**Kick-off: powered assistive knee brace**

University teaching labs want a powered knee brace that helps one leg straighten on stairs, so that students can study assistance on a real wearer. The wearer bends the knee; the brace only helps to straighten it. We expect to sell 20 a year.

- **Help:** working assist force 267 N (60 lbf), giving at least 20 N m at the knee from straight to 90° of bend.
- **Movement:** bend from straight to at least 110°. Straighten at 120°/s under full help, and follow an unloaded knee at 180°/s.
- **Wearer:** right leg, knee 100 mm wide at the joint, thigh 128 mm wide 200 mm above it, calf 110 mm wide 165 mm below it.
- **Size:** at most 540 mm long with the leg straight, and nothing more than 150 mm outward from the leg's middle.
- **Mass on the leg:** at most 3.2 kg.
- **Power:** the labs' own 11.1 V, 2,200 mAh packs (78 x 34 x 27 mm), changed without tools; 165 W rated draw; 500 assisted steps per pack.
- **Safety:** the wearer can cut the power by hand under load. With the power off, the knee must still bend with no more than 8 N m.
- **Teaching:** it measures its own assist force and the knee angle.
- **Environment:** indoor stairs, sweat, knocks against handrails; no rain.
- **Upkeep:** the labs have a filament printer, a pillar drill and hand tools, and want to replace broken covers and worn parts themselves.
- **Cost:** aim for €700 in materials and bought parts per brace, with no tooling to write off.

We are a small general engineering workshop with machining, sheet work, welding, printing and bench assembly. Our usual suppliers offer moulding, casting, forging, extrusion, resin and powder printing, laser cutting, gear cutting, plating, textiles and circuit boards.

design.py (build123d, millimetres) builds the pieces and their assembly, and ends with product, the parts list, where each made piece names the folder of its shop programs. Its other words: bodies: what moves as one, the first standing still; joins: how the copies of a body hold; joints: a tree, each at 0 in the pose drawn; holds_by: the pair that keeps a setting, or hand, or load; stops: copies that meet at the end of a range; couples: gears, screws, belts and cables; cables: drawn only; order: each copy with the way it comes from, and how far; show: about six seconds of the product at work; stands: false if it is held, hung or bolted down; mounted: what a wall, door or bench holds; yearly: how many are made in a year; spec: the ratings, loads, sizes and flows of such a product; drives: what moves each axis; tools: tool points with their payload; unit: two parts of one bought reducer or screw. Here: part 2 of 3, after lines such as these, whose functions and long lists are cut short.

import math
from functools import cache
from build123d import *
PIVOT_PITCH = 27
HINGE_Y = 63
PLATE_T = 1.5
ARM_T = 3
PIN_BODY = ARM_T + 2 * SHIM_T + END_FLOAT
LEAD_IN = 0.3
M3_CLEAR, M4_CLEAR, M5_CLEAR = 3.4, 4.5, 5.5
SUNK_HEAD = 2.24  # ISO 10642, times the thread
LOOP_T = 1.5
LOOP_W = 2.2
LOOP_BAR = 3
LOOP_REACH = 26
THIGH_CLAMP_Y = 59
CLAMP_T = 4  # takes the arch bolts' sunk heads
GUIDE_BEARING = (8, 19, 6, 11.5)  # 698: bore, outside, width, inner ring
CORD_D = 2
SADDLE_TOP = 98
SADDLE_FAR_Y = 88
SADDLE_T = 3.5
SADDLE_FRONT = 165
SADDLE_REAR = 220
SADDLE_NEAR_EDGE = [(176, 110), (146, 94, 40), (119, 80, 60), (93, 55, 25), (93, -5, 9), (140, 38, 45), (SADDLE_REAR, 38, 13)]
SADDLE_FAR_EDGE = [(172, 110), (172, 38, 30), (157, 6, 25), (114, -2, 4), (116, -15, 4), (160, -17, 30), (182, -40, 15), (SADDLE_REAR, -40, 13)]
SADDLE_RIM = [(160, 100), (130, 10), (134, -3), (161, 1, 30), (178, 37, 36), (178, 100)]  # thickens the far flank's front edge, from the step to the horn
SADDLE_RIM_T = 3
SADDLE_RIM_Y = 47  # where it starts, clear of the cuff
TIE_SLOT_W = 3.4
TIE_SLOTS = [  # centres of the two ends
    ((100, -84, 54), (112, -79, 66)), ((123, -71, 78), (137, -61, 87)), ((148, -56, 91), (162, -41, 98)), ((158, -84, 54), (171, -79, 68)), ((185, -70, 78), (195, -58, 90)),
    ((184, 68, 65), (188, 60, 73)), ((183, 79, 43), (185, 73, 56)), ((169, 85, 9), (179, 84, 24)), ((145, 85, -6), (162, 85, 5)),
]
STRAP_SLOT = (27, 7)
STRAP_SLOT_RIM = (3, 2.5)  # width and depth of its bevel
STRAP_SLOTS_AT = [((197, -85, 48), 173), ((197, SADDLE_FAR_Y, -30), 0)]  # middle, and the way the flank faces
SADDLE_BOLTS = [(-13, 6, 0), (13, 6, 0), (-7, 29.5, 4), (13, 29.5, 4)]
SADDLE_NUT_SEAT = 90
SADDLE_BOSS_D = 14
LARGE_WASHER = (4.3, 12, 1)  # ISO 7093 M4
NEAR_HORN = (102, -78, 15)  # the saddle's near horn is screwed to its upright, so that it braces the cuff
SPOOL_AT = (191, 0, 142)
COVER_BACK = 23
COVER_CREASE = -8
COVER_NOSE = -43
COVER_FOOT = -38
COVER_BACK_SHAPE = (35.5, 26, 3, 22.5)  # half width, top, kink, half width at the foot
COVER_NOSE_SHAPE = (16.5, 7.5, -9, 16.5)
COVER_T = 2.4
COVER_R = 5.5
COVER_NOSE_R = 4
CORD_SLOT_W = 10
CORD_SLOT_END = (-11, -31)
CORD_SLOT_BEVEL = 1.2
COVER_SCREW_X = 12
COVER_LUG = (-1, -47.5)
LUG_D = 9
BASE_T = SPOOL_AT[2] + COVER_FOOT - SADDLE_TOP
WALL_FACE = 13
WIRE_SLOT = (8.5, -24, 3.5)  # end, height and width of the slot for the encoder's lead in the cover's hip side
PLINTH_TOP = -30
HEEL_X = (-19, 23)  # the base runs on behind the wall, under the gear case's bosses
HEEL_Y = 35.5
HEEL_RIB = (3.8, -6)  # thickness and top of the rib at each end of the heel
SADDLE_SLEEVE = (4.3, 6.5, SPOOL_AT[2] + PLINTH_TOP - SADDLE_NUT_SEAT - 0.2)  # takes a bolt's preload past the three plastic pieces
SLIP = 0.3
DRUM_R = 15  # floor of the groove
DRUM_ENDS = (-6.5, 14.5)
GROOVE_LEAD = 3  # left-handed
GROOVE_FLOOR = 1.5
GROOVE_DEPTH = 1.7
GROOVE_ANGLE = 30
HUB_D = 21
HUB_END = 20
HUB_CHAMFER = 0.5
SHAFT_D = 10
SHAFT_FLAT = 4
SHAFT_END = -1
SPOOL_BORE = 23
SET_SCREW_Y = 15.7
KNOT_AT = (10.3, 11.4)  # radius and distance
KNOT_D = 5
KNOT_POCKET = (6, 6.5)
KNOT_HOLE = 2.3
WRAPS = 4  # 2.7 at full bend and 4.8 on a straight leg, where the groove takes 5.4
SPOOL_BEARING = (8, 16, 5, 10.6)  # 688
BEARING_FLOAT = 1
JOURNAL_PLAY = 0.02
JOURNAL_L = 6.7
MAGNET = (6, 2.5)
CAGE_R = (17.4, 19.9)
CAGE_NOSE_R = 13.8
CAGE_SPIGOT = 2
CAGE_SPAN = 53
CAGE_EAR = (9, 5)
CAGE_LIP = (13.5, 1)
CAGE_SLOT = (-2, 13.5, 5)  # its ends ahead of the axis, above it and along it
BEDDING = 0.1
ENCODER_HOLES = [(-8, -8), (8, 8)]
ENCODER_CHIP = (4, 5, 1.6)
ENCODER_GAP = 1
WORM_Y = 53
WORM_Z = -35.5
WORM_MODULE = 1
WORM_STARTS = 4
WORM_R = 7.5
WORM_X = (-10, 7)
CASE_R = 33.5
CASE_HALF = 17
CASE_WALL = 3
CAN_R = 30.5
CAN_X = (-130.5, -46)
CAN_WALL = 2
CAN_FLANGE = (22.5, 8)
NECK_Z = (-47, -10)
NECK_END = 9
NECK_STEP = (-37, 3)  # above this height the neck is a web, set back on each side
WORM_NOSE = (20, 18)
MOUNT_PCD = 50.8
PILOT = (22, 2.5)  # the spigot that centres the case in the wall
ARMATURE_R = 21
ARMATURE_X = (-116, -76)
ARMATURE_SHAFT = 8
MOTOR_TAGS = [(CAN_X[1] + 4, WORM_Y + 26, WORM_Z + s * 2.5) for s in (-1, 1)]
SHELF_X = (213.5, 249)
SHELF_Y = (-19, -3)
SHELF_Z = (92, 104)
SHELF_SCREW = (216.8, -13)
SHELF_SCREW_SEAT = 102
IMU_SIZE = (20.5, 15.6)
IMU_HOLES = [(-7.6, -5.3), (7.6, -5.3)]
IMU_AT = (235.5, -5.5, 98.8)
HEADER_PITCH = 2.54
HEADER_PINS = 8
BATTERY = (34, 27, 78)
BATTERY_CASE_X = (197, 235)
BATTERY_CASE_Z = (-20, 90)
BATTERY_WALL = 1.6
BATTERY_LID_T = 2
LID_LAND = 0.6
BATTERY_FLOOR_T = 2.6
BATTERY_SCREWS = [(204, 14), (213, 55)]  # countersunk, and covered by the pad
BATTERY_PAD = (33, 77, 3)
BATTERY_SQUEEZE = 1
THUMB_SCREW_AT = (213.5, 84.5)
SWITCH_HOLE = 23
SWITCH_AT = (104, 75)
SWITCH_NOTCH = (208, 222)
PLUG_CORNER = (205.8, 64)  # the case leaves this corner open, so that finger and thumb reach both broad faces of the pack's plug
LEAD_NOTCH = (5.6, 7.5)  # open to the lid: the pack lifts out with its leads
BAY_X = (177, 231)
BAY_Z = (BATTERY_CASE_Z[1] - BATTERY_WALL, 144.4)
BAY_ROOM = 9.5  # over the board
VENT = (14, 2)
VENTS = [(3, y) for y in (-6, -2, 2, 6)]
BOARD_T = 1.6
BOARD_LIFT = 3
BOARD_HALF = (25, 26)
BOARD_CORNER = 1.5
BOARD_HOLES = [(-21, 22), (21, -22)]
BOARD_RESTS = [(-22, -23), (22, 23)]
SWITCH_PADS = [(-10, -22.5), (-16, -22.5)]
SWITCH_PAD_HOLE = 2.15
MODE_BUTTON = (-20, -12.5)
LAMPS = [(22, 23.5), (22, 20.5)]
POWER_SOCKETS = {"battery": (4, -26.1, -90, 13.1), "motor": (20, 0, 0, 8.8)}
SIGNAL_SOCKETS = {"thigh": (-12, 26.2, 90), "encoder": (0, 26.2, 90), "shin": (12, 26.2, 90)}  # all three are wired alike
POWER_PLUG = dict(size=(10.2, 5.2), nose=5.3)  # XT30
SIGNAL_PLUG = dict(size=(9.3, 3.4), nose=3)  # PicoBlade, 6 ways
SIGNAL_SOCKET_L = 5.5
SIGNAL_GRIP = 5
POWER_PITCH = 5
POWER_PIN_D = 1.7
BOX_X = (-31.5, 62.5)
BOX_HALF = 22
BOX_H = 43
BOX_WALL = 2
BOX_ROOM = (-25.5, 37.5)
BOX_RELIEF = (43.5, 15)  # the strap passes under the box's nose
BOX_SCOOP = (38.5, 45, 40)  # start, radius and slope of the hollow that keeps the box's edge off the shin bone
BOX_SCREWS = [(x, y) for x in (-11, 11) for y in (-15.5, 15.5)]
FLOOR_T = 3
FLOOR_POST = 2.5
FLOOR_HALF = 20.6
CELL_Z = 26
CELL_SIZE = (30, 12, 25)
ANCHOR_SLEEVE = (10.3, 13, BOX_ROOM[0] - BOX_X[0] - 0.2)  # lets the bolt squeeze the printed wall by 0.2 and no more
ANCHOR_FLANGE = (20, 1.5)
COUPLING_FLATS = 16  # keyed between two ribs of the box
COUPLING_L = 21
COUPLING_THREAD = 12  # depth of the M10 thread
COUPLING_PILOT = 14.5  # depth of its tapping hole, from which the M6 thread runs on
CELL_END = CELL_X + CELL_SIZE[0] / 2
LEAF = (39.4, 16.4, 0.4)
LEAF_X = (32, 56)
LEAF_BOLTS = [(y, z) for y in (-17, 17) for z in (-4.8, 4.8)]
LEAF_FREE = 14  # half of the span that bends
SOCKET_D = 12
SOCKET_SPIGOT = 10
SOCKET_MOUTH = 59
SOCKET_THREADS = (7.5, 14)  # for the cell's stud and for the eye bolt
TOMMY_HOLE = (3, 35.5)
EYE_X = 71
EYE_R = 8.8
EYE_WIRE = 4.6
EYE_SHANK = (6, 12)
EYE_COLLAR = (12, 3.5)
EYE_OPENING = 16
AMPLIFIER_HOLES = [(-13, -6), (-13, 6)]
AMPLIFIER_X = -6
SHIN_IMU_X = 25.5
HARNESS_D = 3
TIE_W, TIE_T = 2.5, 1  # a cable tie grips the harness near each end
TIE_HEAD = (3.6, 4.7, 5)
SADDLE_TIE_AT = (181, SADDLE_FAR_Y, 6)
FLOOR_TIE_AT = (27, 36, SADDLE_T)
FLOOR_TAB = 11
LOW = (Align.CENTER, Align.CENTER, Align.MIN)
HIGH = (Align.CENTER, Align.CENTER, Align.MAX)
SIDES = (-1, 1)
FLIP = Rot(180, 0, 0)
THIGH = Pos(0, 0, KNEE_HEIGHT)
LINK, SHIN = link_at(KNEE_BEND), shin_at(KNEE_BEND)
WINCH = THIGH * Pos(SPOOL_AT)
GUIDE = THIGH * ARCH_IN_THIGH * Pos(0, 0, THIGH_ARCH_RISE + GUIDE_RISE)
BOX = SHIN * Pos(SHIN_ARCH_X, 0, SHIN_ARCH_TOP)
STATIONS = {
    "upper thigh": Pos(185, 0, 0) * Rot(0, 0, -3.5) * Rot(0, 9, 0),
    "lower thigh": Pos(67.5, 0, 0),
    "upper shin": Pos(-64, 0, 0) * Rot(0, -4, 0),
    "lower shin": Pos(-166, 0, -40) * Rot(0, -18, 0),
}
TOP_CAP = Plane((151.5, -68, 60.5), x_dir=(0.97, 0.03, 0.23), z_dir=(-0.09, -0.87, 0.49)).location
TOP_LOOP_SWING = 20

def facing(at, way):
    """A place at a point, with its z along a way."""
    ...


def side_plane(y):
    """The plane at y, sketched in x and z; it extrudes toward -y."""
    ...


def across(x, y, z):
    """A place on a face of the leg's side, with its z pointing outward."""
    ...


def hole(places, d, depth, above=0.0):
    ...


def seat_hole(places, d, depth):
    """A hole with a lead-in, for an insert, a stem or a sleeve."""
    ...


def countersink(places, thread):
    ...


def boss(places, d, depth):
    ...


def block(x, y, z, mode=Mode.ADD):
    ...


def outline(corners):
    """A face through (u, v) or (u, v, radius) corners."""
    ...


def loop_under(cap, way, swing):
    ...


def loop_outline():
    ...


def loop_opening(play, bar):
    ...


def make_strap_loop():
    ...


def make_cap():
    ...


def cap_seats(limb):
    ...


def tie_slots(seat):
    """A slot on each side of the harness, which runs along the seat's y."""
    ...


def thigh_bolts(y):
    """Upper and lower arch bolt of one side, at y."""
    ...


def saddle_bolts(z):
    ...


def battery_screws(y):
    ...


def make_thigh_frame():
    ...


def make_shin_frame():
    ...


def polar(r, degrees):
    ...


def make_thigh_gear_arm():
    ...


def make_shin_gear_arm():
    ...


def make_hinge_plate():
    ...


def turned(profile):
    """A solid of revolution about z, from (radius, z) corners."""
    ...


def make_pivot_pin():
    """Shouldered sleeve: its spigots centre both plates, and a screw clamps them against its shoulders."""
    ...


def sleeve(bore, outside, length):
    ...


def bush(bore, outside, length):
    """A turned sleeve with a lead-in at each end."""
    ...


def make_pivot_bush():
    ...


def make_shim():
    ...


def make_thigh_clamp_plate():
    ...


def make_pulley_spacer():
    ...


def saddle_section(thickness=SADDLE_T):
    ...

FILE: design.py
def make_saddle():
    top_loop = loop_under(TOP_CAP, -1, TOP_LOOP_SWING)
    rib_x = BATTERY_SCREWS[1][0] - 6
    with BuildPart() as saddle:
        extrude(saddle_section(), SADDLE_REAR, dir=(1, 0, 0))
        with BuildPart():
            extrude(saddle_section(SADDLE_T + SADDLE_RIM_T), SADDLE_REAR, dir=(1, 0, 0))
            extrude(side_plane(SADDLE_RIM_Y) * outline(SADDLE_RIM), 100, dir=(0, 1, 0), mode=Mode.INTERSECT)
        with BuildPart(mode=Mode.INTERSECT):
            for s, edge in zip(SIDES, (SADDLE_NEAR_EDGE, SADDLE_FAR_EDGE)):
                extrude(side_plane(0) * outline([(SADDLE_REAR, 110), *edge]), 100, dir=(0, s, 0))
            extrude(Plane.XY.offset(80) * outline([(SADDLE_FRONT, -40), (SADDLE_REAR, -40), (SADDLE_REAR, 44), (SADDLE_FAR_EDGE[0][0], 44), (SADDLE_FRONT, 22, 30)]), 30)
        extrude(Plane.XY.offset(88) * outline([(130, -46), (150, -46), (SADDLE_FRONT, -34, 10), (SADDLE_FRONT, 0), (130, 0)]), 20, mode=Mode.SUBTRACT)
        cradle = SPOOL_AT[2] + NECK_Z[0] - SLIP  # the gearmotor's neck lies over this step
        extrude(Plane.YZ.offset(SPOOL_AT[0] + HEEL_X[0]) * outline([(HEEL_Y, 93), (50, 86), (66, 70), (76, 56), (66, 76), (66, 87), (58, 87), (58, cradle), (HEEL_Y, cradle)]), 12, dir=(1, 0, 0))
        block([SPOOL_AT[0] + x for x in HEEL_X], (COVER_BACK, HEEL_Y), (SADDLE_TOP - SADDLE_T, SADDLE_TOP))  # seat of the winch's heel
        extrude(Plane.YZ.offset(SPOOL_AT[0] + HEEL_X[0]) * outline([(28, cradle), (HEEL_Y + 2, 92), (HEEL_Y + 2, cradle)]), HEEL_X[1] - HEEL_X[0], dir=(1, 0, 0))
        boss([seat * FLIP for seat in saddle_bolts(SADDLE_TOP - SADDLE_T)[2:]], SADDLE_BOSS_D, SADDLE_BOLTS[-1][2])
        extrude(Plane.YZ.offset(rib_x) * outline([(86, 24), (SADDLE_FAR_Y, 20), (SADDLE_FAR_Y, 63), (72, 63), (83, 40)]), SADDLE_REAR - rib_x, dir=(1, 0, 0))  # seat of the battery case
        block((SHELF_SCREW[0] - 5, SADDLE_REAR), [SHELF_SCREW[1] + 5 * s for s in SIDES], (SADDLE_TOP - 4, SADDLE_TOP))
        boss([Pos(SPOOL_AT[0] + COVER_LUG[0], COVER_LUG[1], SADDLE_TOP)], LUG_D, 4)
        boss([across(*NEAR_HORN) * FLIP], 11, 7)
        for a, b in ((Vector(a), Vector(b)) for a, b in TIE_SLOTS):
            with BuildSketch(Plane((a + b) / 2, x_dir=b - a, z_dir=(b - a).cross(Vector(1, 0, 0)))):
                SlotCenterToCenter((b - a).length, TIE_SLOT_W)
            extrude(amount=6, both=True, mode=Mode.SUBTRACT)
        for at, way in STRAP_SLOTS_AT:
            (rim, deep), flank = STRAP_SLOT_RIM, Pos(at) * Rot(way - 90, 0, 0)
            for height, wider in ((deep, 4 * rim), (-deep, 0), (-2 * SADDLE_T, 0)):
                with BuildSketch(Plane(flank * Pos(0, 0, height))):
                    SlotOverall(*[side + wider for side in STRAP_SLOT])
            loft(ruled=True, mode=Mode.SUBTRACT)
        with BuildSketch(Plane(top_loop * Pos(0, 0, LOOP_T / 2 + SLIP))):  # slits that let the flank pass down through the brace's top loop
            offset(loop_outline(), 4 * SLIP)
            add(loop_opening(2 * SLIP, LOOP_BAR + LOOP_W), mode=Mode.SUBTRACT)
        extrude(amount=LOOP_REACH, dir=(0, 0, -1), mode=Mode.SUBTRACT)
        hole(saddle_bolts(SADDLE_TOP), SADDLE_SLEEVE[1] + SLIP, SADDLE_T, above=5)
        hole(battery_screws(SADDLE_FAR_Y)[:1], M4_CLEAR, SADDLE_T)
        seat_hole([Pos(*SHELF_SCREW, SADDLE_TOP)], 4, 7)
        seat_hole([across(*NEAR_HORN) * FLIP], 5, 6.6)
        seat_hole(battery_screws(SADDLE_FAR_Y)[1:], 5, 8)
        tie_slots(across(*SADDLE_TIE_AT))
    return saddle.part


def imu_holes(z):
    return [Pos(IMU_AT) * Pos(x, y, z) for x, y in IMU_HOLES]


def make_sensor_shelf():
    with BuildPart() as shelf:
        block(SHELF_X, SHELF_Y, SHELF_Z)
        fillet(shelf.edges().filter_by(Axis.Z).group_by(Axis.X)[-1], 1.5)
        block((SHELF_X[0], SADDLE_REAR), SHELF_Y, (SHELF_Z[0], SADDLE_TOP), Mode.SUBTRACT)
        with Locations(Pos(IMU_AT) * Pos(0, 2, 0)):
            Box(IMU_SIZE[0] + 0.6, IMU_SIZE[1] + 4.4, 3, align=LOW, mode=Mode.SUBTRACT)
        hole(imu_holes(BOARD_T), 9, 0, above=6)
        seat_hole(imu_holes(0), 4, 5.5)
        hole([Pos(*SHELF_SCREW, SHELF_Z[1])], M3_CLEAR, 7)
        with BuildSketch(Plane.XY.offset(SHELF_SCREW_SEAT)):
            with Locations((SHELF_X[0], SHELF_SCREW[1])):
                SlotCenterToCenter(2 * (SHELF_SCREW[0] - SHELF_X[0]), 6.2)
        extrude(amount=SHELF_Z[1] - SHELF_SCREW_SEAT, mode=Mode.SUBTRACT)
    return shelf.part


def case_outline(xs, zs, y, inset=0, open_corner=None):
    (x0, x1), (z0, z1), r = (xs[0] + inset, xs[1] - inset), (zs[0] + inset, zs[1] - inset), 3 - inset
    corners = [(x0, z1, r)]
    if open_corner:
        x, z = open_corner[0] + inset, open_corner[1] - inset
        corners = [(x, z1), (x, z), (x0, z, r)]
    return side_plane(y) * outline([(x0, z0, r), (x1, z0, r), (x1, z1, r), *corners])


def mouth(x, y, way, *_, size):
    """A socket's mating face on the controller board, with its z pointing out."""
    return BOARD_SEAT * Pos(x, y, BOARD_T + size[1] / 2) * Rot(0, 0, way + 90) * Rot(90, 0, 0)


BAY_FLOOR = SADDLE_FAR_Y + BATTERY_WALL
PACK_FLOOR = SADDLE_FAR_Y + BATTERY_FLOOR_T
BATTERY_LID_Y = PACK_FLOOR + BATTERY_PAD[2] - BATTERY_SQUEEZE + BATTERY[1]
BAY_LID_Y = BAY_FLOOR + BOARD_LIFT + BOARD_T + BAY_ROOM
BOARD_SEAT = Plane((sum(BAY_X) / 2, BAY_FLOOR + BOARD_LIFT, sum(BAY_Z) / 2), x_dir=(-1, 0, 0), z_dir=(0, 1, 0)).location
BAY_LID = BOARD_SEAT * Pos(0, 0, BOARD_T + BAY_ROOM + BATTERY_WALL)
BOARD_POSTS = [BOARD_SEAT * Pos(x, y) for x, y in BOARD_HOLES]
POWER_MOUTHS = {name: mouth(*at, size=POWER_PLUG["size"]) for name, at in POWER_SOCKETS.items()}
SIGNAL_MOUTHS = {name: mouth(*at, size=SIGNAL_PLUG["size"]) for name, at in SIGNAL_SOCKETS.items()}
PACK_REST = BATTERY_CASE_Z[0] + BATTERY_WALL + BATTERY_LID_T
BATTERY_SEAT = Pos(sum(BATTERY_CASE_X) / 2, BATTERY_LID_Y - BATTERY[1] / 2, PACK_REST + 0.2)
LID_INSERT = across(THUMB_SCREW_AT[0], BATTERY_LID_Y, THUMB_SCREW_AT[1])
SWITCH_SEAT = Pos(BATTERY_CASE_X[1], *SWITCH_AT) * Rot(0, 90, 0)


def lid_lip(gap=0):
    """The section of the undercut lip that holds the rear end of the battery's lid."""
    (y0, y1), z = (BATTERY_LID_Y, BATTERY_LID_Y + BATTERY_LID_T), BATTERY_CASE_Z[0]
    root, tip = z + BATTERY_WALL + gap, z + BATTERY_WALL + BATTERY_LID_T - LID_LAND + gap
    return Plane.YZ.offset(BATTERY_CASE_X[0]) * outline([(y0, z), (y1, z), (y1, tip), (y1 - LID_LAND, tip), (y0, root)])


def make_battery_case():
    rooms = [(BATTERY_CASE_X, BATTERY_CASE_Z, PACK_FLOOR, BATTERY_LID_Y, PLUG_CORNER), (BAY_X, BAY_Z, BAY_FLOOR, BAY_LID_Y, None)]
    end, (boss_x, boss_z) = BAY_Z[0], THUMB_SCREW_AT
    with BuildPart() as case:
        for xs, zs, _, top, corner in rooms:
            extrude(case_outline(xs, zs, SADDLE_FAR_Y, 0, corner), top - SADDLE_FAR_Y, dir=(0, 1, 0))
        for xs, zs, floor, top, corner in rooms:
            extrude(case_outline(xs, zs, floor, BATTERY_WALL, corner), top - floor, dir=(0, 1, 0), mode=Mode.SUBTRACT)
        with BuildPart():
            extrude(lid_lip(), BATTERY_CASE_X[1] - BATTERY_CASE_X[0], dir=(1, 0, 0))
            extrude(case_outline(BATTERY_CASE_X, BATTERY_CASE_Z, BATTERY_LID_Y), BATTERY_LID_T, dir=(0, 1, 0), mode=Mode.INTERSECT)
        block((PLUG_CORNER[0] - LEAD_NOTCH[0], PLUG_CORNER[0]), (BATTERY_LID_Y - LEAD_NOTCH[1], BATTERY_LID_Y), (PLUG_CORNER[1] - BATTERY_WALL, PLUG_CORNER[1]), Mode.SUBTRACT)
        for s in SIDES:  # ribs that keep the pack clear of the lip
            block([BATTERY_SEAT.position.X + s * (BATTERY[0] / 4 + out) for out in (0, BATTERY_WALL)], (PACK_FLOOR, BATTERY_LID_Y), (BATTERY_CASE_Z[0], PACK_REST))
        bracket = [(BATTERY_LID_Y, end), (BATTERY_LID_Y, boss_z - 4), (BATTERY_LID_Y - 6.5, boss_z - 4), (BATTERY_LID_Y - 6.5 - (end - boss_z + 4), end)]
        extrude(Plane.YZ.offset(boss_x) * outline(bracket), 3.5, both=True)
        boss([*BOARD_POSTS, *[BOARD_SEAT * Pos(x, y) for x, y in BOARD_RESTS]], 7.5, BOARD_LIFT)
        seat_hole([*BOARD_POSTS, LID_INSERT], 4, 5.2)
        for mouths, plug in ((POWER_MOUTHS, POWER_PLUG), (SIGNAL_MOUTHS, SIGNAL_PLUG)):
            with Locations(*mouths.values()):
                Box(*[side + 1 for side in plug["size"]], 8, align=LOW, mode=Mode.SUBTRACT)
        block(SWITCH_NOTCH, (BAY_LID_Y - BAY_ROOM, BAY_LID_Y), (end, BATTERY_CASE_Z[1]), Mode.SUBTRACT)
        hole(battery_screws(PACK_FLOOR), M4_CLEAR, BATTERY_FLOOR_T)
        countersink(battery_screws(PACK_FLOOR), 4)
        hole([SWITCH_SEAT], SWITCH_HOLE, BATTERY_WALL + 1)
    return case.part


def make_battery_pad():
    with BuildPart() as pad:
        with BuildSketch():
            RectangleRounded(*BATTERY_PAD[:2], 3)
        extrude(amount=BATTERY_PAD[2])
    return pad.part


def make_battery_lid():
    with BuildPart() as lid:
        extrude(case_outline(BATTERY_CASE_X, BATTERY_CASE_Z, BATTERY_LID_Y, 0, PLUG_CORNER), BATTERY_LID_T, dir=(0, 1, 0))
        extrude(lid_lip(SLIP), BATTERY_CASE_X[1] - BATTERY_CASE_X[0], dir=(1, 0, 0), mode=Mode.SUBTRACT)
        hole([LID_INSERT], M3_CLEAR, 0, above=BATTERY_LID_T)
    return lid.part


def make_controller_lid():
    """Its two pillars hold the board down on its posts."""
    pillars = [BAY_LID * Pos(x, y) for x, y in BOARD_HOLES]
    with BuildPart() as lid:
        extrude(case_outline(BAY_X, (BATTERY_CASE_Z[1] + SLIP, BAY_Z[1]), BAY_LID_Y), BATTERY_WALL, dir=(0, 1, 0))
        boss(pillars, 6.5, BATTERY_WALL + BAY_ROOM)
        hole(pillars, M3_CLEAR, BATTERY_WALL + BAY_ROOM)
        hole([BAY_LID * Pos(MODE_BUTTON)], 4.2, BATTERY_WALL)
        hole([BAY_LID * Pos(at) for at in LAMPS], 2, BATTERY_WALL)
        with BuildSketch(Plane(BAY_LID)):
            with Locations(*VENTS):
                SlotOverall(*VENT)
        extrude(amount=-BATTERY_WALL, mode=Mode.SUBTRACT)
    return lid.part


BOARD_OUTLINE = [(sx * (BOARD_HALF[0] - a), sy * (BOARD_HALF[1] - b)) for sx, sy in ((1, 1), (-1, 1), (-1, -1), (1, -1)) for a, b in ((0, BOARD_CORNER), (BOARD_CORNER, 0))[:: sx * sy]]


def socket_tails(name):
    """Where a power socket's two tails pass through the board."""
    x, y, way, back = POWER_SOCKETS[name]
    return [Vector(x, y) + Vector(-back, s * POWER_PITCH / 2).rotate(Axis.Z, way) for s in SIDES]


def make_controller_board():
    with BuildPart() as board:
        extrude(outline(BOARD_OUTLINE), BOARD_T, dir=(0, 0, 1))
        hole([Pos(x, y, BOARD_T) for x, y in BOARD_HOLES], 3.2, BOARD_T)
        hole([Pos(at.X, at.Y, BOARD_T) for name in POWER_SOCKETS for at in socket_tails(name)], POWER_PIN_D + 0.2, BOARD_T)
        hole([Pos(x, y, BOARD_T) for x, y in SWITCH_PADS], SWITCH_PAD_HOLE, BOARD_T)
    return board.part


# ---------------------------------------------------------------- winch

MOUNTS = [tuple(polar(MOUNT_PCD / 2, angle))[:2] for angle in (30, 150, 270)]
MOUNT_SEAT = WALL_FACE + 5
WASHER = (6.4, 12, 1.6)
COVER_SCREWS = [Pos(s * COVER_SCREW_X, (WALL_FACE + COVER_BACK) / 2, COVER_BACK_SHAPE[1]) for s in SIDES]
LUG_SCREW = Pos(*COVER_LUG, COVER_FOOT + COVER_T)
BOLT_SEATS = [Pos(x, y, PLINTH_TOP - drop) for x, y, drop in SADDLE_BOLTS]
SPOOL_AXIS = Rot(90, 0, 0)  # z runs from the gearmotor toward the encoder


def on_axis(x, y, z):
    """A place in the winch that faces the near side."""
    return Pos(x, y, z) * SPOOL_AXIS


def cover_section(y, inset, top_inset=None):
    """The cover's outline at y, from outside (0) or set in."""
    share = max(0, (y - COVER_CREASE) / (COVER_NOSE - COVER_CREASE))
    half, top, kink, foot = (a + (b - a) * share for a, b in zip(COVER_BACK_SHAPE, COVER_NOSE_SHAPE))
    right = [(foot - inset - 0.2, COVER_FOOT), (half - inset, kink), (half - inset, top - (top_inset or inset), COVER_R - inset * 0.8)]
    return side_plane(y) * outline([*right, *[(-x, *rest) for x, *rest in right[::-1]]])


def make_winch_cover():
    with BuildPart() as cover:
        loft([cover_section(y, 0) for y in (COVER_BACK, COVER_CREASE, COVER_NOSE)], ruled=True)
        fillet([e for e in cover.faces().sort_by(Axis.Y)[0].edges() if e.center().Z > COVER_FOOT + 1], COVER_NOSE_R)
        block((-COVER_BACK_SHAPE[0] - 1, CORD_SLOT_END[0]), (-CORD_SLOT_W / 2, CORD_SLOT_W / 2), (CORD_SLOT_END[1], COVER_BACK_SHAPE[1] + 1), Mode.SUBTRACT)
        rim = cover.edges().filter_by(lambda e: abs(e.center().Y) < CORD_SLOT_W / 2 + 0.1 and e.center().X < CORD_SLOT_END[0] + 0.1)
        chamfer(rim.filter_by(lambda e: e.center().Z > CORD_SLOT_END[1] + 0.1 and (e.center().X < CORD_SLOT_END[0] - 0.1 or e.center().Z > COVER_BACK_SHAPE[1] - 0.1)), CORD_SLOT_BEVEL)
        with BuildSketch(Plane.XY.offset(COVER_FOOT)):
            with Locations((COVER_LUG[0], COVER_LUG[1] + 1)):
                SlotOverall(LUG_D + 2, LUG_D, rotation=90)
        extrude(amount=COVER_T)
        loft([cover_section(y, COVER_T) for y in (COVER_BACK, COVER_CREASE, COVER_NOSE + COVER_T)], ruled=True, mode=Mode.SUBTRACT)
        block((0, COVER_BACK_SHAPE[0]), (WIRE_SLOT[0], COVER_BACK), [WIRE_SLOT[1] + s * WIRE_SLOT[2] / 2 for s in SIDES], Mode.SUBTRACT)
        hole([*COVER_SCREWS, LUG_SCREW], M3_CLEAR, COVER_T + 1)
    return cover.part


def make_winch_housing():
    back, nose = COVER_BACK_SHAPE[3], COVER_NOSE_SHAPE[3]
    plan = [(back, COVER_BACK), (back, COVER_CREASE), (nose, COVER_NOSE, COVER_NOSE_R)]
    r, heel = LARGE_WASHER[1] / 2, BOLT_SEATS[-1].position.Z
    with BuildPart() as housing:
        extrude(Plane.XY.offset(COVER_FOOT) * outline([*plan, *[(-x, *rest) for x, *rest in plan[::-1]]]), BASE_T, dir=(0, 0, -1))
        with BuildSketch(Plane.XY.offset(COVER_FOOT)):
            with Locations((COVER_LUG[0], COVER_LUG[1] + 2)):
                SlotOverall(LUG_D + 4, LUG_D, rotation=90)
        extrude(amount=-BASE_T)
        extrude(cover_section(COVER_BACK, COVER_T + SLIP, COVER_T), COVER_BACK - WALL_FACE, dir=(0, -1, 0))
        for x, y, _ in SADDLE_BOLTS[:2]:  # a plinth for each bolt ahead of the wall
            extrude(Plane.XY.offset(PLINTH_TOP) * outline([(x - r, WALL_FACE), (x - r, y - r, r - 0.5), (x + r, y - r, r - 0.5), (x + r, WALL_FACE)]), PLINTH_TOP - COVER_FOOT, dir=(0, 0, -1))
        block(HEEL_X, (COVER_BACK, HEEL_Y), (COVER_FOOT - BASE_T, heel))
        for x, s in zip(HEEL_X, SIDES):
            extrude(Plane.YZ.offset(x) * outline([(COVER_BACK, heel), (HEEL_Y, heel), (HEEL_Y, heel + 8), (COVER_BACK, HEEL_RIB[1])]), HEEL_RIB[0], dir=(-s, 0, 0))
        seat_hole(BOLT_SEATS, SADDLE_SLEEVE[1] + SLIP, PLINTH_TOP - COVER_FOOT + BASE_T)
        seat_hole([on_axis(0, WALL_FACE, 0)], 2 * CAGE_R[1] + SLIP, CAGE_SPIGOT)  # centres the cage
        seat_hole([on_axis(0, COVER_BACK, 0) * FLIP], PILOT[0] + SLIP, COVER_BACK - WALL_FACE)
        hole([Pos(0, SET_SCREW_Y, COVER_BACK_SHAPE[1])], 7, COVER_BACK_SHAPE[1])  # way for the set screw and its key
        hole([on_axis(x, MOUNT_SEAT, z) for x, z in MOUNTS], 6.6, 7)
        hole([on_axis(x, MOUNT_SEAT, z) for x, z in MOUNTS], WASHER[1] + 0.6, 0, above=MOUNT_SEAT - WALL_FACE)
        seat_hole([on_axis(s * CAGE_SPAN / 2, WALL_FACE, 0) for s in SIDES], 4, 7)
        seat_hole([seat * Pos(0, 0, -COVER_T) for seat in COVER_SCREWS], 4, 7)
        seat_hole([LUG_SCREW * Pos(0, 0, -COVER_T)], 4, BASE_T)
    return housing.part


def make_saddle_sleeve():
    return bush(*SADDLE_SLEEVE)


# Distances along the spool's axis
BEARING_AT = DRUM_ENDS[1] + BEARING_FLOAT
JOURNAL_END = DRUM_ENDS[1] + JOURNAL_L
ENCODER_AT = JOURNAL_END + ENCODER_GAP + ENCODER_CHIP[2]
CORD_EXIT = KNOT_AT[1] - WRAPS * GROOVE_LEAD
RIDGE_R, JOURNAL_R, DRUM_PITCH_R = DRUM_R + GROOVE_DEPTH, (SPOOL_BEARING[0] - JOURNAL_PLAY) / 2, DRUM_R + CORD_D / 2
SPOOL_PROFILE = [  # radius and distance, from the gearmotor's end to the magnet
    (HUB_D / 2 - HUB_CHAMFER, -HUB_END), (HUB_D / 2, HUB_CHAMFER - HUB_END), (HUB_D / 2, DRUM_ENDS[0]),
    (DRUM_R - HUB_CHAMFER, DRUM_ENDS[0]), (RIDGE_R, DRUM_ENDS[0] + GROOVE_DEPTH + HUB_CHAMFER), (RIDGE_R, DRUM_ENDS[1] - GROOVE_DEPTH - HUB_CHAMFER), (DRUM_R - HUB_CHAMFER, DRUM_ENDS[1]),
    (JOURNAL_R, DRUM_ENDS[1]), (JOURNAL_R, JOURNAL_END - LEAD_IN), (JOURNAL_R - LEAD_IN, JOURNAL_END),
]
SET_SCREW_SEAT = facing((0, HUB_D / 2, -SET_SCREW_Y), (0, 1, 0))
KNOT_SEAT = Pos(0, KNOT_AT[0], DRUM_ENDS[1])
CORD_HOLE_SEAT = facing((0, RIDGE_R, KNOT_AT[1]), (0, 1, 0))
MAGNET_BORE = MAGNET[0] + 0.1


def drum_helix(radius, turns):
    """The cord's way up the drum, from where it leaves the top."""
    return Pos(0, 0, CORD_EXIT) * Rot(0, 0, 90) * Helix(GROOVE_LEAD, turns * GROOVE_LEAD, radius, lefthand=True, mode=Mode.PRIVATE)

def make_spool():
    r, floor, flare = SHAFT_D / 2, SPOOL_BORE - HUB_END, math.tan(math.radians(GROOVE_ANGLE / 2))
    flank = [(DRUM_R + up, GROOVE_FLOOR / 2 + up * flare) for up in (0, GROOVE_DEPTH + LEAD_IN)]
    with BuildPart() as groove:
        sweep(Plane.YZ * outline([(radius, CORD_EXIT + s * half) for s in SIDES for radius, half in flank[::s]]), drum_helix(DRUM_R, 1), is_frenet=True)
    with BuildPart() as spool:
        revolve(Plane.XZ * outline([(r + HUB_CHAMFER, -HUB_END), *SPOOL_PROFILE, (0, JOURNAL_END), (0, floor + r * math.tan(math.radians(20))), (r, floor), (r, HUB_CHAMFER - HUB_END)]), Axis.Z)
        for turn in range(-3, WRAPS + 2):  # the groove runs out at both ends of the drum
            add(Pos(0, 0, (turn + 0.5) * GROOVE_LEAD) * Rot(0, 0, 180) * groove.part, mode=Mode.SUBTRACT)
        hole([Pos(0, 0, JOURNAL_END)], MAGNET_BORE, MAGNET[1])
        hole([SET_SCREW_SEAT], 6, HUB_D / 2)
        hole([KNOT_SEAT], *KNOT_POCKET)
        hole([CORD_HOLE_SEAT], KNOT_HOLE, RIDGE_R - KNOT_AT[0])
    return spool.part


def make_cord_wraps():
    """The turns of the cord that lie in the groove, and its stopper knot."""
    turns = drum_helix(DRUM_PITCH_R, WRAPS)
    with BuildPart() as wraps:
        sweep(Plane(turns @ 0, z_dir=turns % 0) * Face(Wire.make_circle(CORD_D / 2 - 0.02)), turns, is_frenet=True)
        boss([CORD_HOLE_SEAT * Pos(0, 0, CORD_D - GROOVE_DEPTH + 0.1)], KNOT_HOLE - 0.1, DRUM_R + CORD_D - KNOT_AT[0])
        with Locations((0, KNOT_AT[0] + (KNOT_POCKET[0] - KNOT_D) / 2, KNOT_AT[1])):
            Sphere(KNOT_D / 2)
    return wraps.part


CAGE_EARS = [Pos(s * CAGE_SPAN / 2, 0, CAGE_EAR[1] - WALL_FACE) for s in SIDES]
ENCODER_POSTS = [Pos(x, y, ENCODER_AT) for x, y in ENCODER_HOLES]


def make_spool_cage():
    (bore, outside), foot, shoulder, seat_end = CAGE_R, 0.2 - WALL_FACE - CAGE_SPIGOT, DRUM_ENDS[1] - 1, BEARING_AT + SPOOL_BEARING[2]
    nose, roof = seat_end + CAGE_LIP[1], BEARING_AT - 0.2
    with BuildPart() as cage:
        with BuildSketch(Plane.XY.offset(-WALL_FACE)):
            SlotCenterToCenter(CAGE_SPAN, CAGE_EAR[0])
        extrude(amount=CAGE_EAR[1])
        revolve(Plane.XZ * outline([(0, foot), (outside - LEAD_IN, foot), (outside, foot + LEAD_IN), (outside, shoulder), (CAGE_NOSE_R, nose), (0, nose)]), Axis.Z)
        boss(ENCODER_POSTS, 7, ENCODER_AT - roof)
        revolve(Plane.XZ * outline([(0, foot), (bore, foot), (bore, shoulder), (bore + shoulder - roof, roof), (0, roof)]), Axis.Z, mode=Mode.SUBTRACT)
        seat_hole([Pos(0, 0, roof) * FLIP], SPOOL_BEARING[1] + 2 * BEDDING, seat_end - roof)
        hole([Pos(0, 0, nose)], CAGE_LIP[0], CAGE_LIP[1])
        hole([Pos(x, y, -WALL_FACE) for x, y in MOUNTS], WASHER[1] + 0.6, CAGE_SPIGOT)  # room for the gearmotor's screws
        block((-outside, CAGE_SLOT[0]), (CAGE_SLOT[1], outside), (foot, CAGE_SLOT[2]), Mode.SUBTRACT)  # the cord's way out
        hole(CAGE_EARS, M3_CLEAR, CAGE_EAR[1])
        seat_hole(ENCODER_POSTS, 4, 5.2)
    return cage.part


# ---------------------------------------------------------------- shin box

SHIN_MODULES = {"amplifier": (Pos(AMPLIFIER_X, 0, FLOOR_T + FLOOR_POST), AMPLIFIER_HOLES), "imu": (Pos(SHIN_IMU_X, 0, FLOOR_T + FLOOR_POST), IMU_HOLES)}
FLOOR_POSTS = [seat * Pos(x, y) for seat, holes in SHIN_MODULES.values() for x, y in holes]
BOX_INSERTS = [Pos(x, y, FLOOR_T) * FLIP for x, y in BOX_SCREWS]
HARNESS_MOUTH = across(FLOOR_TIE_AT[0], BOX_HALF, FLOOR_TIE_AT[2] + HARNESS_D / 2)
NOSE_ROOM = (BOX_RELIEF[1] + BOX_WALL, BOX_H - BOX_WALL)
LEAF_BOLT_SEAT = BOX_X[1] - 3


def on_cell(x, y=0, z=0):
    """A place in the shin box, beside the load cell's axis, that faces the knee."""
    return Plane((x, y, CELL_Z + z), x_dir=(0, 1, 0), z_dir=(1, 0, 0)).location


def make_shin_box():
    inside, roof = BOX_HALF - BOX_WALL, NOSE_ROOM[1]
    with BuildPart() as box:
        block(BOX_X, (-BOX_HALF, BOX_HALF), (0, BOX_H))
        block(BOX_ROOM, (-inside, inside), (0, roof), Mode.SUBTRACT)
        block((BOX_ROOM[1], BOX_X[1]), (-inside, inside), NOSE_ROOM, Mode.SUBTRACT)
        block(BOX_ROOM, (-FLOOR_HALF - 0.2, FLOOR_HALF + 0.2), (0, FLOOR_T), Mode.SUBTRACT)
        for x, y in BOX_SCREWS:  # screw columns
            s, edge = math.copysign(1, y), abs(y) - 4.5
            extrude(Plane.YZ.offset(x) * outline([(s * a, z) for a, z in ((edge, FLOOR_T), (inside, FLOOR_T), (inside, 12 + inside - edge), (edge, 12))]), 4.5, both=True)
        for s in SIDES:
            block(LEAF_X, (s * LEAF_FREE, s * inside), (NOSE_ROOM[0], roof))  # cheeks that carry the leaves
            block((BOX_ROOM[0], BOX_ROOM[0] + 10), [s * (COUPLING_FLATS / 2 + out) for out in (0.2, 2.8)], (CELL_Z - 5, roof))  # ribs that key the coupling
        extrude(side_plane(0) * outline([(BOX_RELIEF[0], -1), (BOX_X[1] + 5, -1), (BOX_X[1] + 5, BOX_RELIEF[1]), (BOX_RELIEF[0], BOX_RELIEF[1], 3)]), BOX_HALF, both=True, mode=Mode.SUBTRACT)
        with Locations(Pos(BOX_SCOOP[0], 0, 0) * Rot(0, 90 - BOX_SCOOP[2], 0) * Pos(BOX_SCOOP[1], 0, 0)):
            Cylinder(BOX_SCOOP[1], 2 * BOX_RELIEF[1], mode=Mode.SUBTRACT)
        hole([on_cell(BOX_X[0]) * FLIP], ANCHOR_FLANGE[0] + SLIP, ANCHOR_FLANGE[1])
        seat_hole([on_cell(BOX_X[0] + ANCHOR_FLANGE[1]) * FLIP], ANCHOR_SLEEVE[1] + SLIP, ANCHOR_SLEEVE[2])
        hole([on_cell(LEAF_X[1], y, z) for y, z in LEAF_BOLTS], M3_CLEAR, LEAF_X[1] - LEAF_X[0])
        seat_hole(BOX_INSERTS, 5, 8)
        block([FLOOR_TIE_AT[0] + s * (FLOOR_TAB / 2 + SLIP) for s in SIDES], (inside, BOX_HALF), (0, HARNESS_MOUTH.position.Z + SIGNAL_PLUG["size"][1] / 2 + SLIP), Mode.SUBTRACT)
    return box.part


def make_box_floor():
    x, y, z = FLOOR_TIE_AT
    with BuildPart() as floor:
        block((BOX_ROOM[0] + 0.2, BOX_ROOM[1] - 0.2), (-FLOOR_HALF, FLOOR_HALF), (0, FLOOR_T))
        boss(FLOOR_POSTS, 7.5, FLOOR_POST)
        seat_hole(FLOOR_POSTS, 4, FLOOR_T + FLOOR_POST)
        hole([Pos(a, b, FLOOR_T) for a, b in BOX_SCREWS], M4_CLEAR, FLOOR_T)
        tab = [x + s * FLOOR_TAB / 2 for s in SIDES]  # carries the harness's socket and its tie
        block(tab, (BOX_HALF - SIGNAL_SOCKET_L, y + 4), (0, HARNESS_MOUTH.position.Z - SIGNAL_PLUG["size"][1] / 2))
        block(tab, (y - 4, y + 4), (0, z))
        tie_slots(Pos(FLOOR_TIE_AT))
    return floor.part


def make_nose_plate():
    """Closes the box's nose and clamps the front leaf; it is drawn about the cell's axis."""
    half, deep = BOX_HALF - BOX_WALL - 0.2, BOX_X[1] - LEAF_X[1] - LEAF[2]
    heights = (NOSE_ROOM[0] + 0.2 - CELL_Z, NOSE_ROOM[1] - 0.2 - CELL_Z)
    with BuildPart() as plate:
        block((-half, half), heights, (-deep, 0))
        block((-LEAF_FREE, LEAF_FREE), heights, (-deep, 2.5 - deep), Mode.SUBTRACT)
        with BuildSketch():
            with Locations((0, -CELL_Z / 2)):
                SlotCenterToCenter(CELL_Z, EYE_OPENING, rotation=90)
        extrude(amount=-deep, mode=Mode.SUBTRACT)
        hole([Pos(x, y) for x, y in LEAF_BOLTS], M3_CLEAR, deep)
        for x, y in LEAF_BOLTS:
            block((x - math.copysign(3.1, x), math.copysign(half, x)), (y - 3.1, y + 3.1), (LEAF_BOLT_SEAT - BOX_X[1], 0), Mode.SUBTRACT)
    return plate.part


def make_guide_leaf():
    with BuildPart() as leaf:
        with BuildSketch():
            RectangleRounded(*LEAF[:2], 1)
            Circle(SOCKET_SPIGOT / 2 + 0.05, mode=Mode.SUBTRACT)
            with Locations(*LEAF_BOLTS):
                Circle(3.2 / 2, mode=Mode.SUBTRACT)
        extrude(amount=LEAF[2])
    return leaf.part


SOCKET_PROFILE = [  # radius and distance along the cell's axis, from the cell to the mouth
    (SOCKET_SPIGOT / 2 - LEAD_IN, CELL_END), (SOCKET_SPIGOT / 2, CELL_END + LEAD_IN), (SOCKET_SPIGOT / 2, LEAF_X[0]), (SOCKET_D / 2, LEAF_X[0]),
    (SOCKET_D / 2, LEAF_X[1]), (SOCKET_SPIGOT / 2, LEAF_X[1]), (SOCKET_SPIGOT / 2, SOCKET_MOUTH - LEAD_IN), (SOCKET_SPIGOT / 2 - LEAD_IN, SOCKET_MOUTH),
]
TOMMY_SEAT = facing((0, -SOCKET_D / 2, TOMMY_HOLE[1]), (0, -1, 0))


def make_eye_socket():
    r, pilot, stud_end, eye_end = EYE_SHANK[0] / 2, 5 / 2, CELL_END + SOCKET_THREADS[0], SOCKET_MOUTH - SOCKET_THREADS[1]
    inside = [(r, SOCKET_MOUTH), (r, eye_end), (pilot, eye_end), (pilot, stud_end), (r, stud_end), (r, CELL_END)]
    with BuildPart() as socket:
        revolve(Plane.XZ * outline([*SOCKET_PROFILE, *inside]), Axis.Z)
        hole([TOMMY_SEAT], TOMMY_HOLE[0], SOCKET_D)
    return socket.part


def make_anchor_sleeve():
    (bore, outside, length), (flange, t), c = ANCHOR_SLEEVE, ANCHOR_FLANGE, LEAD_IN
    return turned([(bore / 2, 0), (flange / 2, 0), (flange / 2, t), (outside / 2, t), (outside / 2, length - c), (outside / 2 - c, length), (bore / 2 + c, length), (bore / 2, length - c)])


def make_coupling():
    pilot = 8.5 / 2
    with BuildPart() as coupling:
        with BuildSketch():
            RegularPolygon(COUPLING_FLATS / 2, 6, major_radius=False)
        extrude(amount=COUPLING_L)
        bore = [(0, 0), (5, 0), (5, COUPLING_THREAD), (pilot, COUPLING_THREAD), (pilot, COUPLING_PILOT), (3, COUPLING_PILOT + 0.45), (3, COUPLING_L), (0, COUPLING_L)]
        revolve(Plane.XZ * outline(bore), Axis.Z, mode=Mode.SUBTRACT)
    return coupling.part


# ---------------------------------------------------------------- bought parts

WORM_AXIS = Plane.YZ.location * Pos(WORM_Y, WORM_Z)  # z runs along the thigh


def on_worm(profile, mode=Mode.ADD):
    """Revolves (radius, x) corners about the worm's axis."""
    revolve(Plane.XY.offset(WORM_Z) * outline([(x, WORM_Y + r, *rest) for r, x, *rest in profile]), Axis((0, WORM_Y, WORM_Z), (1, 0, 0)), mode=mode)


def make_gear_case():
    face, bush = WORM_Y - CASE_HALF, ARMATURE_SHAFT / 2 + 0.03
    with BuildPart() as case:
        boss([on_axis(0, face, 0)], 2 * CASE_R, 2 * CASE_HALF)
        block((CAN_X[1], NECK_END), (face, WORM_Y + CASE_HALF), (NECK_Z[0], NECK_STEP[0]))
        block((CAN_X[1], NECK_END), [WORM_Y + s * (CASE_HALF - NECK_STEP[1]) for s in SIDES], NECK_Z)
        on_worm([(0, CAN_X[1]), (CAN_FLANGE[0], CAN_X[1]), (CAN_FLANGE[0], CAN_X[1] + CAN_FLANGE[1]), (WORM_NOSE[0] / 2, CAN_X[1] + CAN_FLANGE[1]), (WORM_NOSE[0] / 2, WORM_NOSE[1]), (0, WORM_NOSE[1])])
        boss([on_axis(x, COVER_BACK, z) for x, z in MOUNTS], 13, face - COVER_BACK + 1)
        boss([on_axis(0, COVER_BACK - PILOT[1], 0)], PILOT[0], face - COVER_BACK + PILOT[1] + 1)
        hole([on_axis(0, face + CASE_WALL, 0)], 2 * (CASE_R - CASE_WALL), 2 * (CASE_HALF - CASE_WALL))
        on_worm([(0, CAN_X[1]), (bush, CAN_X[1]), (bush, -32), (WORM_R + 1, -32), (WORM_R + 1, 10), (5, 10), (5, WORM_NOSE[1]), (0, WORM_NOSE[1])], Mode.SUBTRACT)
        hole([on_axis(0, COVER_BACK, 0)], SHAFT_D + 2.06, face + CASE_WALL - COVER_BACK, above=PILOT[1])
        hole([on_axis(x, COVER_BACK, z) for x, z in MOUNTS], 6, 11)
    return case.part


def make_motor_can():
    (x0, x1), r, bush = CAN_X, CAN_R - CAN_WALL, ARMATURE_SHAFT / 2 + 0.03
    with BuildPart() as can:
        on_worm([(0, x0), (CAN_R, x0, 0.8), (CAN_R, x1, 2), (bush + 1, x1), (bush + 1, x1 - CAN_WALL), (r, x1 - CAN_WALL), (r, x0 + CAN_WALL), (8, x0 + CAN_WALL), (8, x0 + 9), (bush, x0 + 9), (bush, x0 + CAN_WALL), (0, x0 + CAN_WALL)])
        hole([facing(tag, (1, 0, 0)) for tag in MOTOR_TAGS], 3, 8)
    return can.part


def make_field_magnet():
    with BuildPart() as magnet:
        with BuildSketch(Plane.XZ):
            with Locations((ARMATURE_R + 0.6, 0)):
                Rectangle(CAN_R - CAN_WALL - ARMATURE_R - 0.6, ARMATURE_X[1] - ARMATURE_X[0], align=(Align.MIN, Align.MIN))
        revolve(axis=Axis.Z, revolution_arc=130)
    return magnet.part


def make_armature():
    """Shaft, slotted core, end windings, commutator and worm."""
    (x0, x1), r, root, length = ARMATURE_X, ARMATURE_SHAFT / 2, WORM_R - 2.25 * WORM_MODULE, WORM_X[1] - WORM_X[0]
    with BuildSketch() as threads:
        Circle(root)
        with PolarLocations(0, WORM_STARTS):
            Polygon(*[tuple(polar(radius, s * half))[:2] for s in SIDES for radius, half in ((root - 1, 40), (WORM_R, 12))[::-s]], align=None)
    with BuildPart() as armature:
        on_worm([(0, CAN_X[0] + CAN_WALL), (r, CAN_X[0] + CAN_WALL), (r, x0 - 5), (17, x0 - 5, 3), (17, x0), (ARMATURE_R, x0), (ARMATURE_R, x1), (17, x1), (17, x1 + 8, 4), (r, x1 + 8), (r, x1 + 12), (10, x1 + 12), (10, x1 + 24), (r, x1 + 24), (r, 10), (0, 10)])
        twist = 360 * length / (WORM_STARTS * WORM_MODULE * math.pi)
        add(WORM_AXIS * Pos(0, 0, WORM_X[0]) * Solid.extrude_linear_with_rotation(threads.face(), (0, 0, 0), (0, 0, length), twist))
        with Locations(*[WORM_AXIS * Rot(0, 0, 30 * k) * Pos(ARMATURE_R, 0, x0) for k in range(12)]):
            Box(6, 2.5, x1 - x0, align=LOW, mode=Mode.SUBTRACT)
    return armature.part


def make_brush_plate():
    x = ARMATURE_X[1] + 22
    with BuildPart() as plate:
        on_worm([(12, x), (CAN_R - CAN_WALL, x), (CAN_R - CAN_WALL, x + 2), (12, x + 2)])
        with Locations(*[WORM_AXIS * Rot(0, 0, angle) * Pos(18, 0, x) for angle in (0, 180)]):
            Box(15.9, 7, 8, align=HIGH)
        boss([facing(tag, (1, 0, 0)) for tag in MOTOR_TAGS], 2.4, MOTOR_TAGS[0][0] - x)
    return plate.part


def make_thrust_plug():
    with BuildPart() as plug:
        on_worm([(0, 10), (5, 10), (5, WORM_NOSE[1]), (0, WORM_NOSE[1])])
        block((WORM_NOSE[1] - 2, WORM_NOSE[1]), (WORM_Y - 0.7, WORM_Y + 0.7), (WORM_Z - 5, WORM_Z + 5), Mode.SUBTRACT)
    return plug.part


def make_worm_wheel():
    """Wheel and flatted output shaft, along the spool's axis."""
    r, rim, inner = SHAFT_D / 2, -WORM_Z - WORM_R - 0.1, CASE_HALF - CASE_WALL - 0.1
    with BuildPart() as wheel:
        web = [(10, inner), (10, 2), (rim - 4, 2), (rim - 4, 7), (rim, 7)]
        revolve(Plane.XZ * outline([(0, -SHAFT_END), (r - 0.5, -SHAFT_END), (r, -SHAFT_END - 0.5), (r, -HUB_END), (r + 1, -HUB_END), (r + 1, inner - WORM_Y), *[(a, b - WORM_Y) for a, b in web], *[(a, -b - WORM_Y) for a, b in web[::-1]], (0, -inner - WORM_Y)]), Axis.Z)
        block((-r, r), (SHAFT_FLAT, r), (1 - HUB_END, -SHAFT_END), Mode.SUBTRACT)
    return wheel.part


def make_load_cell():
    x, y, z = CELL_SIZE
    with BuildPart() as cell:
        Box(x, y, z)
        for s in SIDES:
            block((s * 4.5, s * 6), (-y, y), (s * 6, -s * z), Mode.SUBTRACT)
        hole([facing((s * x / 2, 0, 0), (s, 0, 0)) for s in SIDES], 6, 9)
    return cell.part


def make_eye_bolt():
    """Its shoulder is at z = 0, and its eye in the plane of x and z."""
    (d, length), (collar, high) = EYE_SHANK, EYE_COLLAR
    with BuildPart() as bolt:
        Cylinder(d / 2, length, align=HIGH)
        chamfer(bolt.edges().group_by(Axis.Z)[0], 0.7)
        Cylinder(collar / 2, high, align=LOW)
        with Locations(Pos(0, 0, EYE_X - SOCKET_MOUTH) * Rot(90, 0, 0)):
            Torus(EYE_R, EYE_WIRE / 2)
    return bolt.part


def make_module(size, holes, chip):
    """A small sensor board with its chip."""
    with BuildPart() as module:
        Box(*size, BOARD_T, align=LOW)
        with Locations((0, 0, BOARD_T)):
            Box(*chip, align=LOW)
        hole([Pos(x, y, BOARD_T) for x, y in holes], 3.2, BOARD_T)
    return module.part


def make_pin_header():
    with BuildPart() as header:
        Box(HEADER_PINS * HEADER_PITCH, 2.5, 2.5, align=LOW)
        with GridLocations(HEADER_PITCH, 1, HEADER_PINS, 1):
            Box(0.64, 0.64, 9.5, align=LOW)
    return header.part


def make_battery():
    with BuildPart() as battery:
        Box(*BATTERY, align=LOW)
        fillet(battery.edges().filter_by(Axis.Z), 2)
    return battery.part


def make_cable_tie():
    """Drawn closed round the harness and the bridge between two slots."""
    r = HARNESS_D / 2
    with BuildPart() as tie:
        with BuildSketch(Plane.XZ):
            for out, mode in ((TIE_T, Mode.ADD), (0, Mode.SUBTRACT)):
                x, foot, top = r + out, -SADDLE_T - out, HARNESS_D + out
                add(outline([(x, foot, out), (x, top, x - 0.1), (-x, top, x - 0.1), (-x, foot, out)]), mode=mode)
        extrude(amount=TIE_W / 2, both=True)
        with Locations((r + TIE_HEAD[0] / 2 + 0.1, 0, 0.2)):
            Box(*TIE_HEAD, align=LOW)
    return tie.part


def make_thumb_screw():
    with BuildPart() as screw:
        revolve(Plane.XZ * outline([(0, -6), (1.2, -6), (1.5, -5.7), (1.5, 0), (3, 0), (3, 5), (5.7, 5), (6, 5.3), (6, 7.2), (5.7, 7.5), (0, 7.5)]), Axis.Z)
        with Locations((0, 0, 6.25)), PolarLocations(6, 34):
            Box(0.6, 0.6, 2.5, rotation=(0, 0, 45), mode=Mode.SUBTRACT)
    return screw.part


def make_switch_body():
    r = SWITCH_HOLE / 2 - 0.15
    with BuildPart() as body:
        Cylinder(13, 2.2, align=LOW)
        fillet(body.edges().group_by(Axis.Z)[-1], 1.1)
        Cylinder(r, 17, align=HIGH)
        for s in SIDES:  # sprung wings
            extrude(Plane.XZ * outline([(s * x, z) for x, z in ((r - 1, -0.8), (r + 0.15, -0.8), (r + 0.15, -BATTERY_WALL), (r + 0.9, -BATTERY_WALL - 0.9), (r - 0.2, -16), (r - 1, -16))]), 2.5, both=True)
        Sphere(9.8, mode=Mode.SUBTRACT)
        with Locations((0, -3.5, -16.5), (0, 3.5, -16.5)):
            Box(6.3, 0.8, 8.5, align=HIGH)
    return body.part


def make_switch_rocker():
    with BuildPart() as rocker:
        with Locations(Rot(10, 0, 0)):
            Sphere(9.6)
            with Locations((0, 0, -4.8)):
                Box(20, 20, 10, align=HIGH, mode=Mode.SUBTRACT)
            for s, align in ((1, Align.MIN), (-1, Align.MAX)):
                with Locations(Pos(0, 0, 2) * Rot(10 * s, 0, 0)):
                    Box(30, 30, 20, align=(Align.CENTER, align, Align.MIN), mode=Mode.SUBTRACT)
    return rocker.part


def round_screw(d, length, head, key):
    """A screw with a hexagon socket; head is its outline, from the bearing face up."""
    with BuildPart() as screw:
        revolve(Plane.XZ * outline([(0, -length), (d * 0.38, -length), (d / 2, d * 0.12 - length), (d / 2, 0), *head, (0, head[-1][1])]), Axis.Z)
        with BuildSketch(Plane.XY.offset(head[-1][1])):
            RegularPolygon(key / 2, 6, major_radius=False)
        extrude(amount=-head[-1][1] * 0.6, mode=Mode.SUBTRACT)
    return screw.part


@cache
def button_screw(d, length):
    r, high = {3: 2.85, 4: 3.8, 5: 4.75, 6: 5.25}[d], 0.55 * d
    return round_screw(d, length, [(r, 0), (r, 0.15 * high), (0.8 * r, 0.62 * high), (0.42 * r + 0.2, high)], {3: 2, 4: 2.5, 5: 3, 6: 4}[d])


@cache
def cap_head_screw(length):
    return round_screw(3, length, [(2.75, 0), (2.75, 2.7), (2.5, 3)], 2.5)


def sunk_screw(d, length):
    rim, deep = SUNK_HEAD * d / 2, (SUNK_HEAD - 1) * d / 2
    with BuildPart() as screw:
        revolve(Plane.XZ * outline([(0, -length), (d * 0.38, -length), (d / 2, d * 0.12 - length), (d / 2, -deep), (rim, 0), (0, 0)]), Axis.Z)
        with BuildSketch():
            RegularPolygon({4: 2.5, 5: 3}[d] / 2, 6, major_radius=False)
        extrude(amount=-deep * 0.7, mode=Mode.SUBTRACT)
    return screw.part


def dowel_pin(d, length):
    c = d / 10
    return turned([(0, 0), (d / 2 - c, 0), (d / 2, c), (d / 2, length - c), (d / 2 - c, length), (0, length)])


@cache
def hexagon(flats, high, d, length=0):
    """A hexagon bolt, or without a length a nut."""
    corner = flats / math.sqrt(3)
    with BuildPart() as part:
        with BuildSketch():
            RegularPolygon(flats / 2, 6, major_radius=False)
        extrude(amount=high)
        revolve(Plane.XZ * outline([(0, 0), (corner + 1, 0), (corner + 1, high - (corner + 1 - flats / 2) * 0.6), (flats / 2, high), (0, high)]), Axis.Z, mode=Mode.INTERSECT)
        if length:
            Cylinder(d / 2, length, align=HIGH)
        else:
            Cylinder(d / 2, high, align=LOW, mode=Mode.SUBTRACT)
    return part.part


@cache
def lock_nut(flats, high, d, overall):
    with BuildPart() as nut:
        add(hexagon(flats, high, d))
        revolve(Plane.XZ * outline([(d / 2, high), (flats * 0.47, high), (flats * 0.4, overall), (d / 2, overall)]), Axis.Z)
    return nut.part


def set_screw(d, length):
    return turned([(0, -length), (d * 0.38, -length), (d / 2, d * 0.12 - length), (d / 2, 0), (d / 4, 0), (d / 4, -d / 2), (0, -d / 2)])


@cache
def insert(d, length):
    return turned([(d / 2, -length), (d / 2 + 0.5, -length), (d / 2 + 0.5, 0), (d / 2, 0)])


def bearing_rings(bore, outside, width, inner):
    return sleeve(bore, inner, width), sleeve(inner + 0.1, outside, width)


def keyed(size, inset=0):
    """A connector's section: two cut corners let the plug in one way only."""
    w, h = size[0] / 2 - inset, size[1] / 2 - inset
    return outline([(w, -h), (w, h), (h / 2 - w, h), (-w, h / 2), (-w, -h / 2), (h / 2 - w, -h)])


def solder_tails(z):
    """Two tails from a power socket's body down through the board."""
    boss([facing((s * POWER_PITCH / 2, 0, z), (0, 1, 0)) for s in SIDES], POWER_PIN_D, POWER_PLUG["size"][1] / 2 + BOARD_T + 1)


def make_shroud(length, size, nose, tails=0):
    """The male half of a connector, behind its mating face."""
    with BuildPart() as body:
        extrude(keyed(size), length, dir=(0, 0, -1))
        extrude(keyed(size, 0.6), nose, dir=(0, 0, -1), mode=Mode.SUBTRACT)
        if tails:
            solder_tails(-tails)
    return body.part


def make_nose(length, size, nose, tails=0):
    """The female half, ahead of its mating face."""
    with BuildPart() as body:
        extrude(keyed(size), length, dir=(0, 0, 1))
        extrude(keyed(size, 0.59), nose, dir=(0, 0, -1))
        if tails:
            solder_tails(tails)
    return body.part


if __name__ == "__main__":
    loop, cap, plate, pin, shim = make_strap_loop(), make_cap(), make_hinge_plate(), make_pivot_pin(), make_shim()
    thigh_arm, shin_arm, magnet, spacer = make_thigh_gear_arm(), make_shin_gear_arm(), make_field_magnet(), make_pulley_spacer()
    thigh_plate, pivot_bush, leaf, saddle_sleeve = make_thigh_clamp_plate(), make_pivot_bush(), make_guide_leaf(), make_saddle_sleeve()
    guide_inner, guide_outer = bearing_rings(*GUIDE_BEARING)
    spool_inner, spool_outer = bearing_rings(*SPOOL_BEARING)
    imu = make_module(IMU_SIZE, IMU_HOLES, (4, 4, 1))
    signal_socket, signal_plug = make_shroud(SIGNAL_SOCKET_L, **SIGNAL_PLUG), make_nose(SIGNAL_GRIP, **SIGNAL_PLUG)
    battery_tails, motor_tails = POWER_SOCKETS["battery"][3], POWER_SOCKETS["motor"][3]
    station = {name: (THIGH if "thigh" in name else SHIN) * place for name, place in STATIONS.items()}
    caps = [*[THIGH * seat for seat in cap_seats("thigh")], *[SHIN * seat for seat in cap_seats("shin")]]
    hinges = [LINK * Pos(0, s * HINGE_Y, 0) * SPOOL_AXIS for s in SIDES]
    pivots = [hinge * Pos(x, 0, 0) for hinge in hinges for x in (0, -PIVOT_PITCH)]
    pivot_nuts, pivot_heads = [  # nuts outside, heads toward the knee
        [pivot * turn * Pos(0, 0, PIN_BODY / 2 + PLATE_T) for pivot, turn in zip(pivots, turns)] for turns in ((Pos(), Pos(), FLIP, FLIP), (FLIP, FLIP, Pos(), Pos()))
    ]
    guide_axis, spool_axis, cell_axis = GUIDE * SPOOL_AXIS, WINCH * SPOOL_AXIS, BOX * on_cell(0)
    bolt_heads, nut_seats = [WINCH * seat for seat in BOLT_SEATS], [THIGH * seat * FLIP for seat in saddle_bolts(SADDLE_NUT_SEAT)]
    motor_mouth = THIGH * POWER_MOUTHS["motor"] * Rot(0, 180, 0)
    near_bolts, far_bolts = [[THIGH * seat * FLIP for seat in thigh_bolts(s * (THIGH_CLAMP_Y - CLAMP_T))] for s in SIDES]
    assembly = Compound(children=[
        THIGH * make_thigh_frame(),  # Thigh frame-1
        SHIN * make_shin_frame(),  # Shin frame-1
        *[THIGH * on_axis(0, s * HINGE_Y + ARM_T / 2, 0) * thigh_arm for s in SIDES],  # Thigh gear arm
        *[SHIN * on_axis(0, s * HINGE_Y + ARM_T / 2, 0) * shin_arm for s in SIDES],  # Shin gear arm
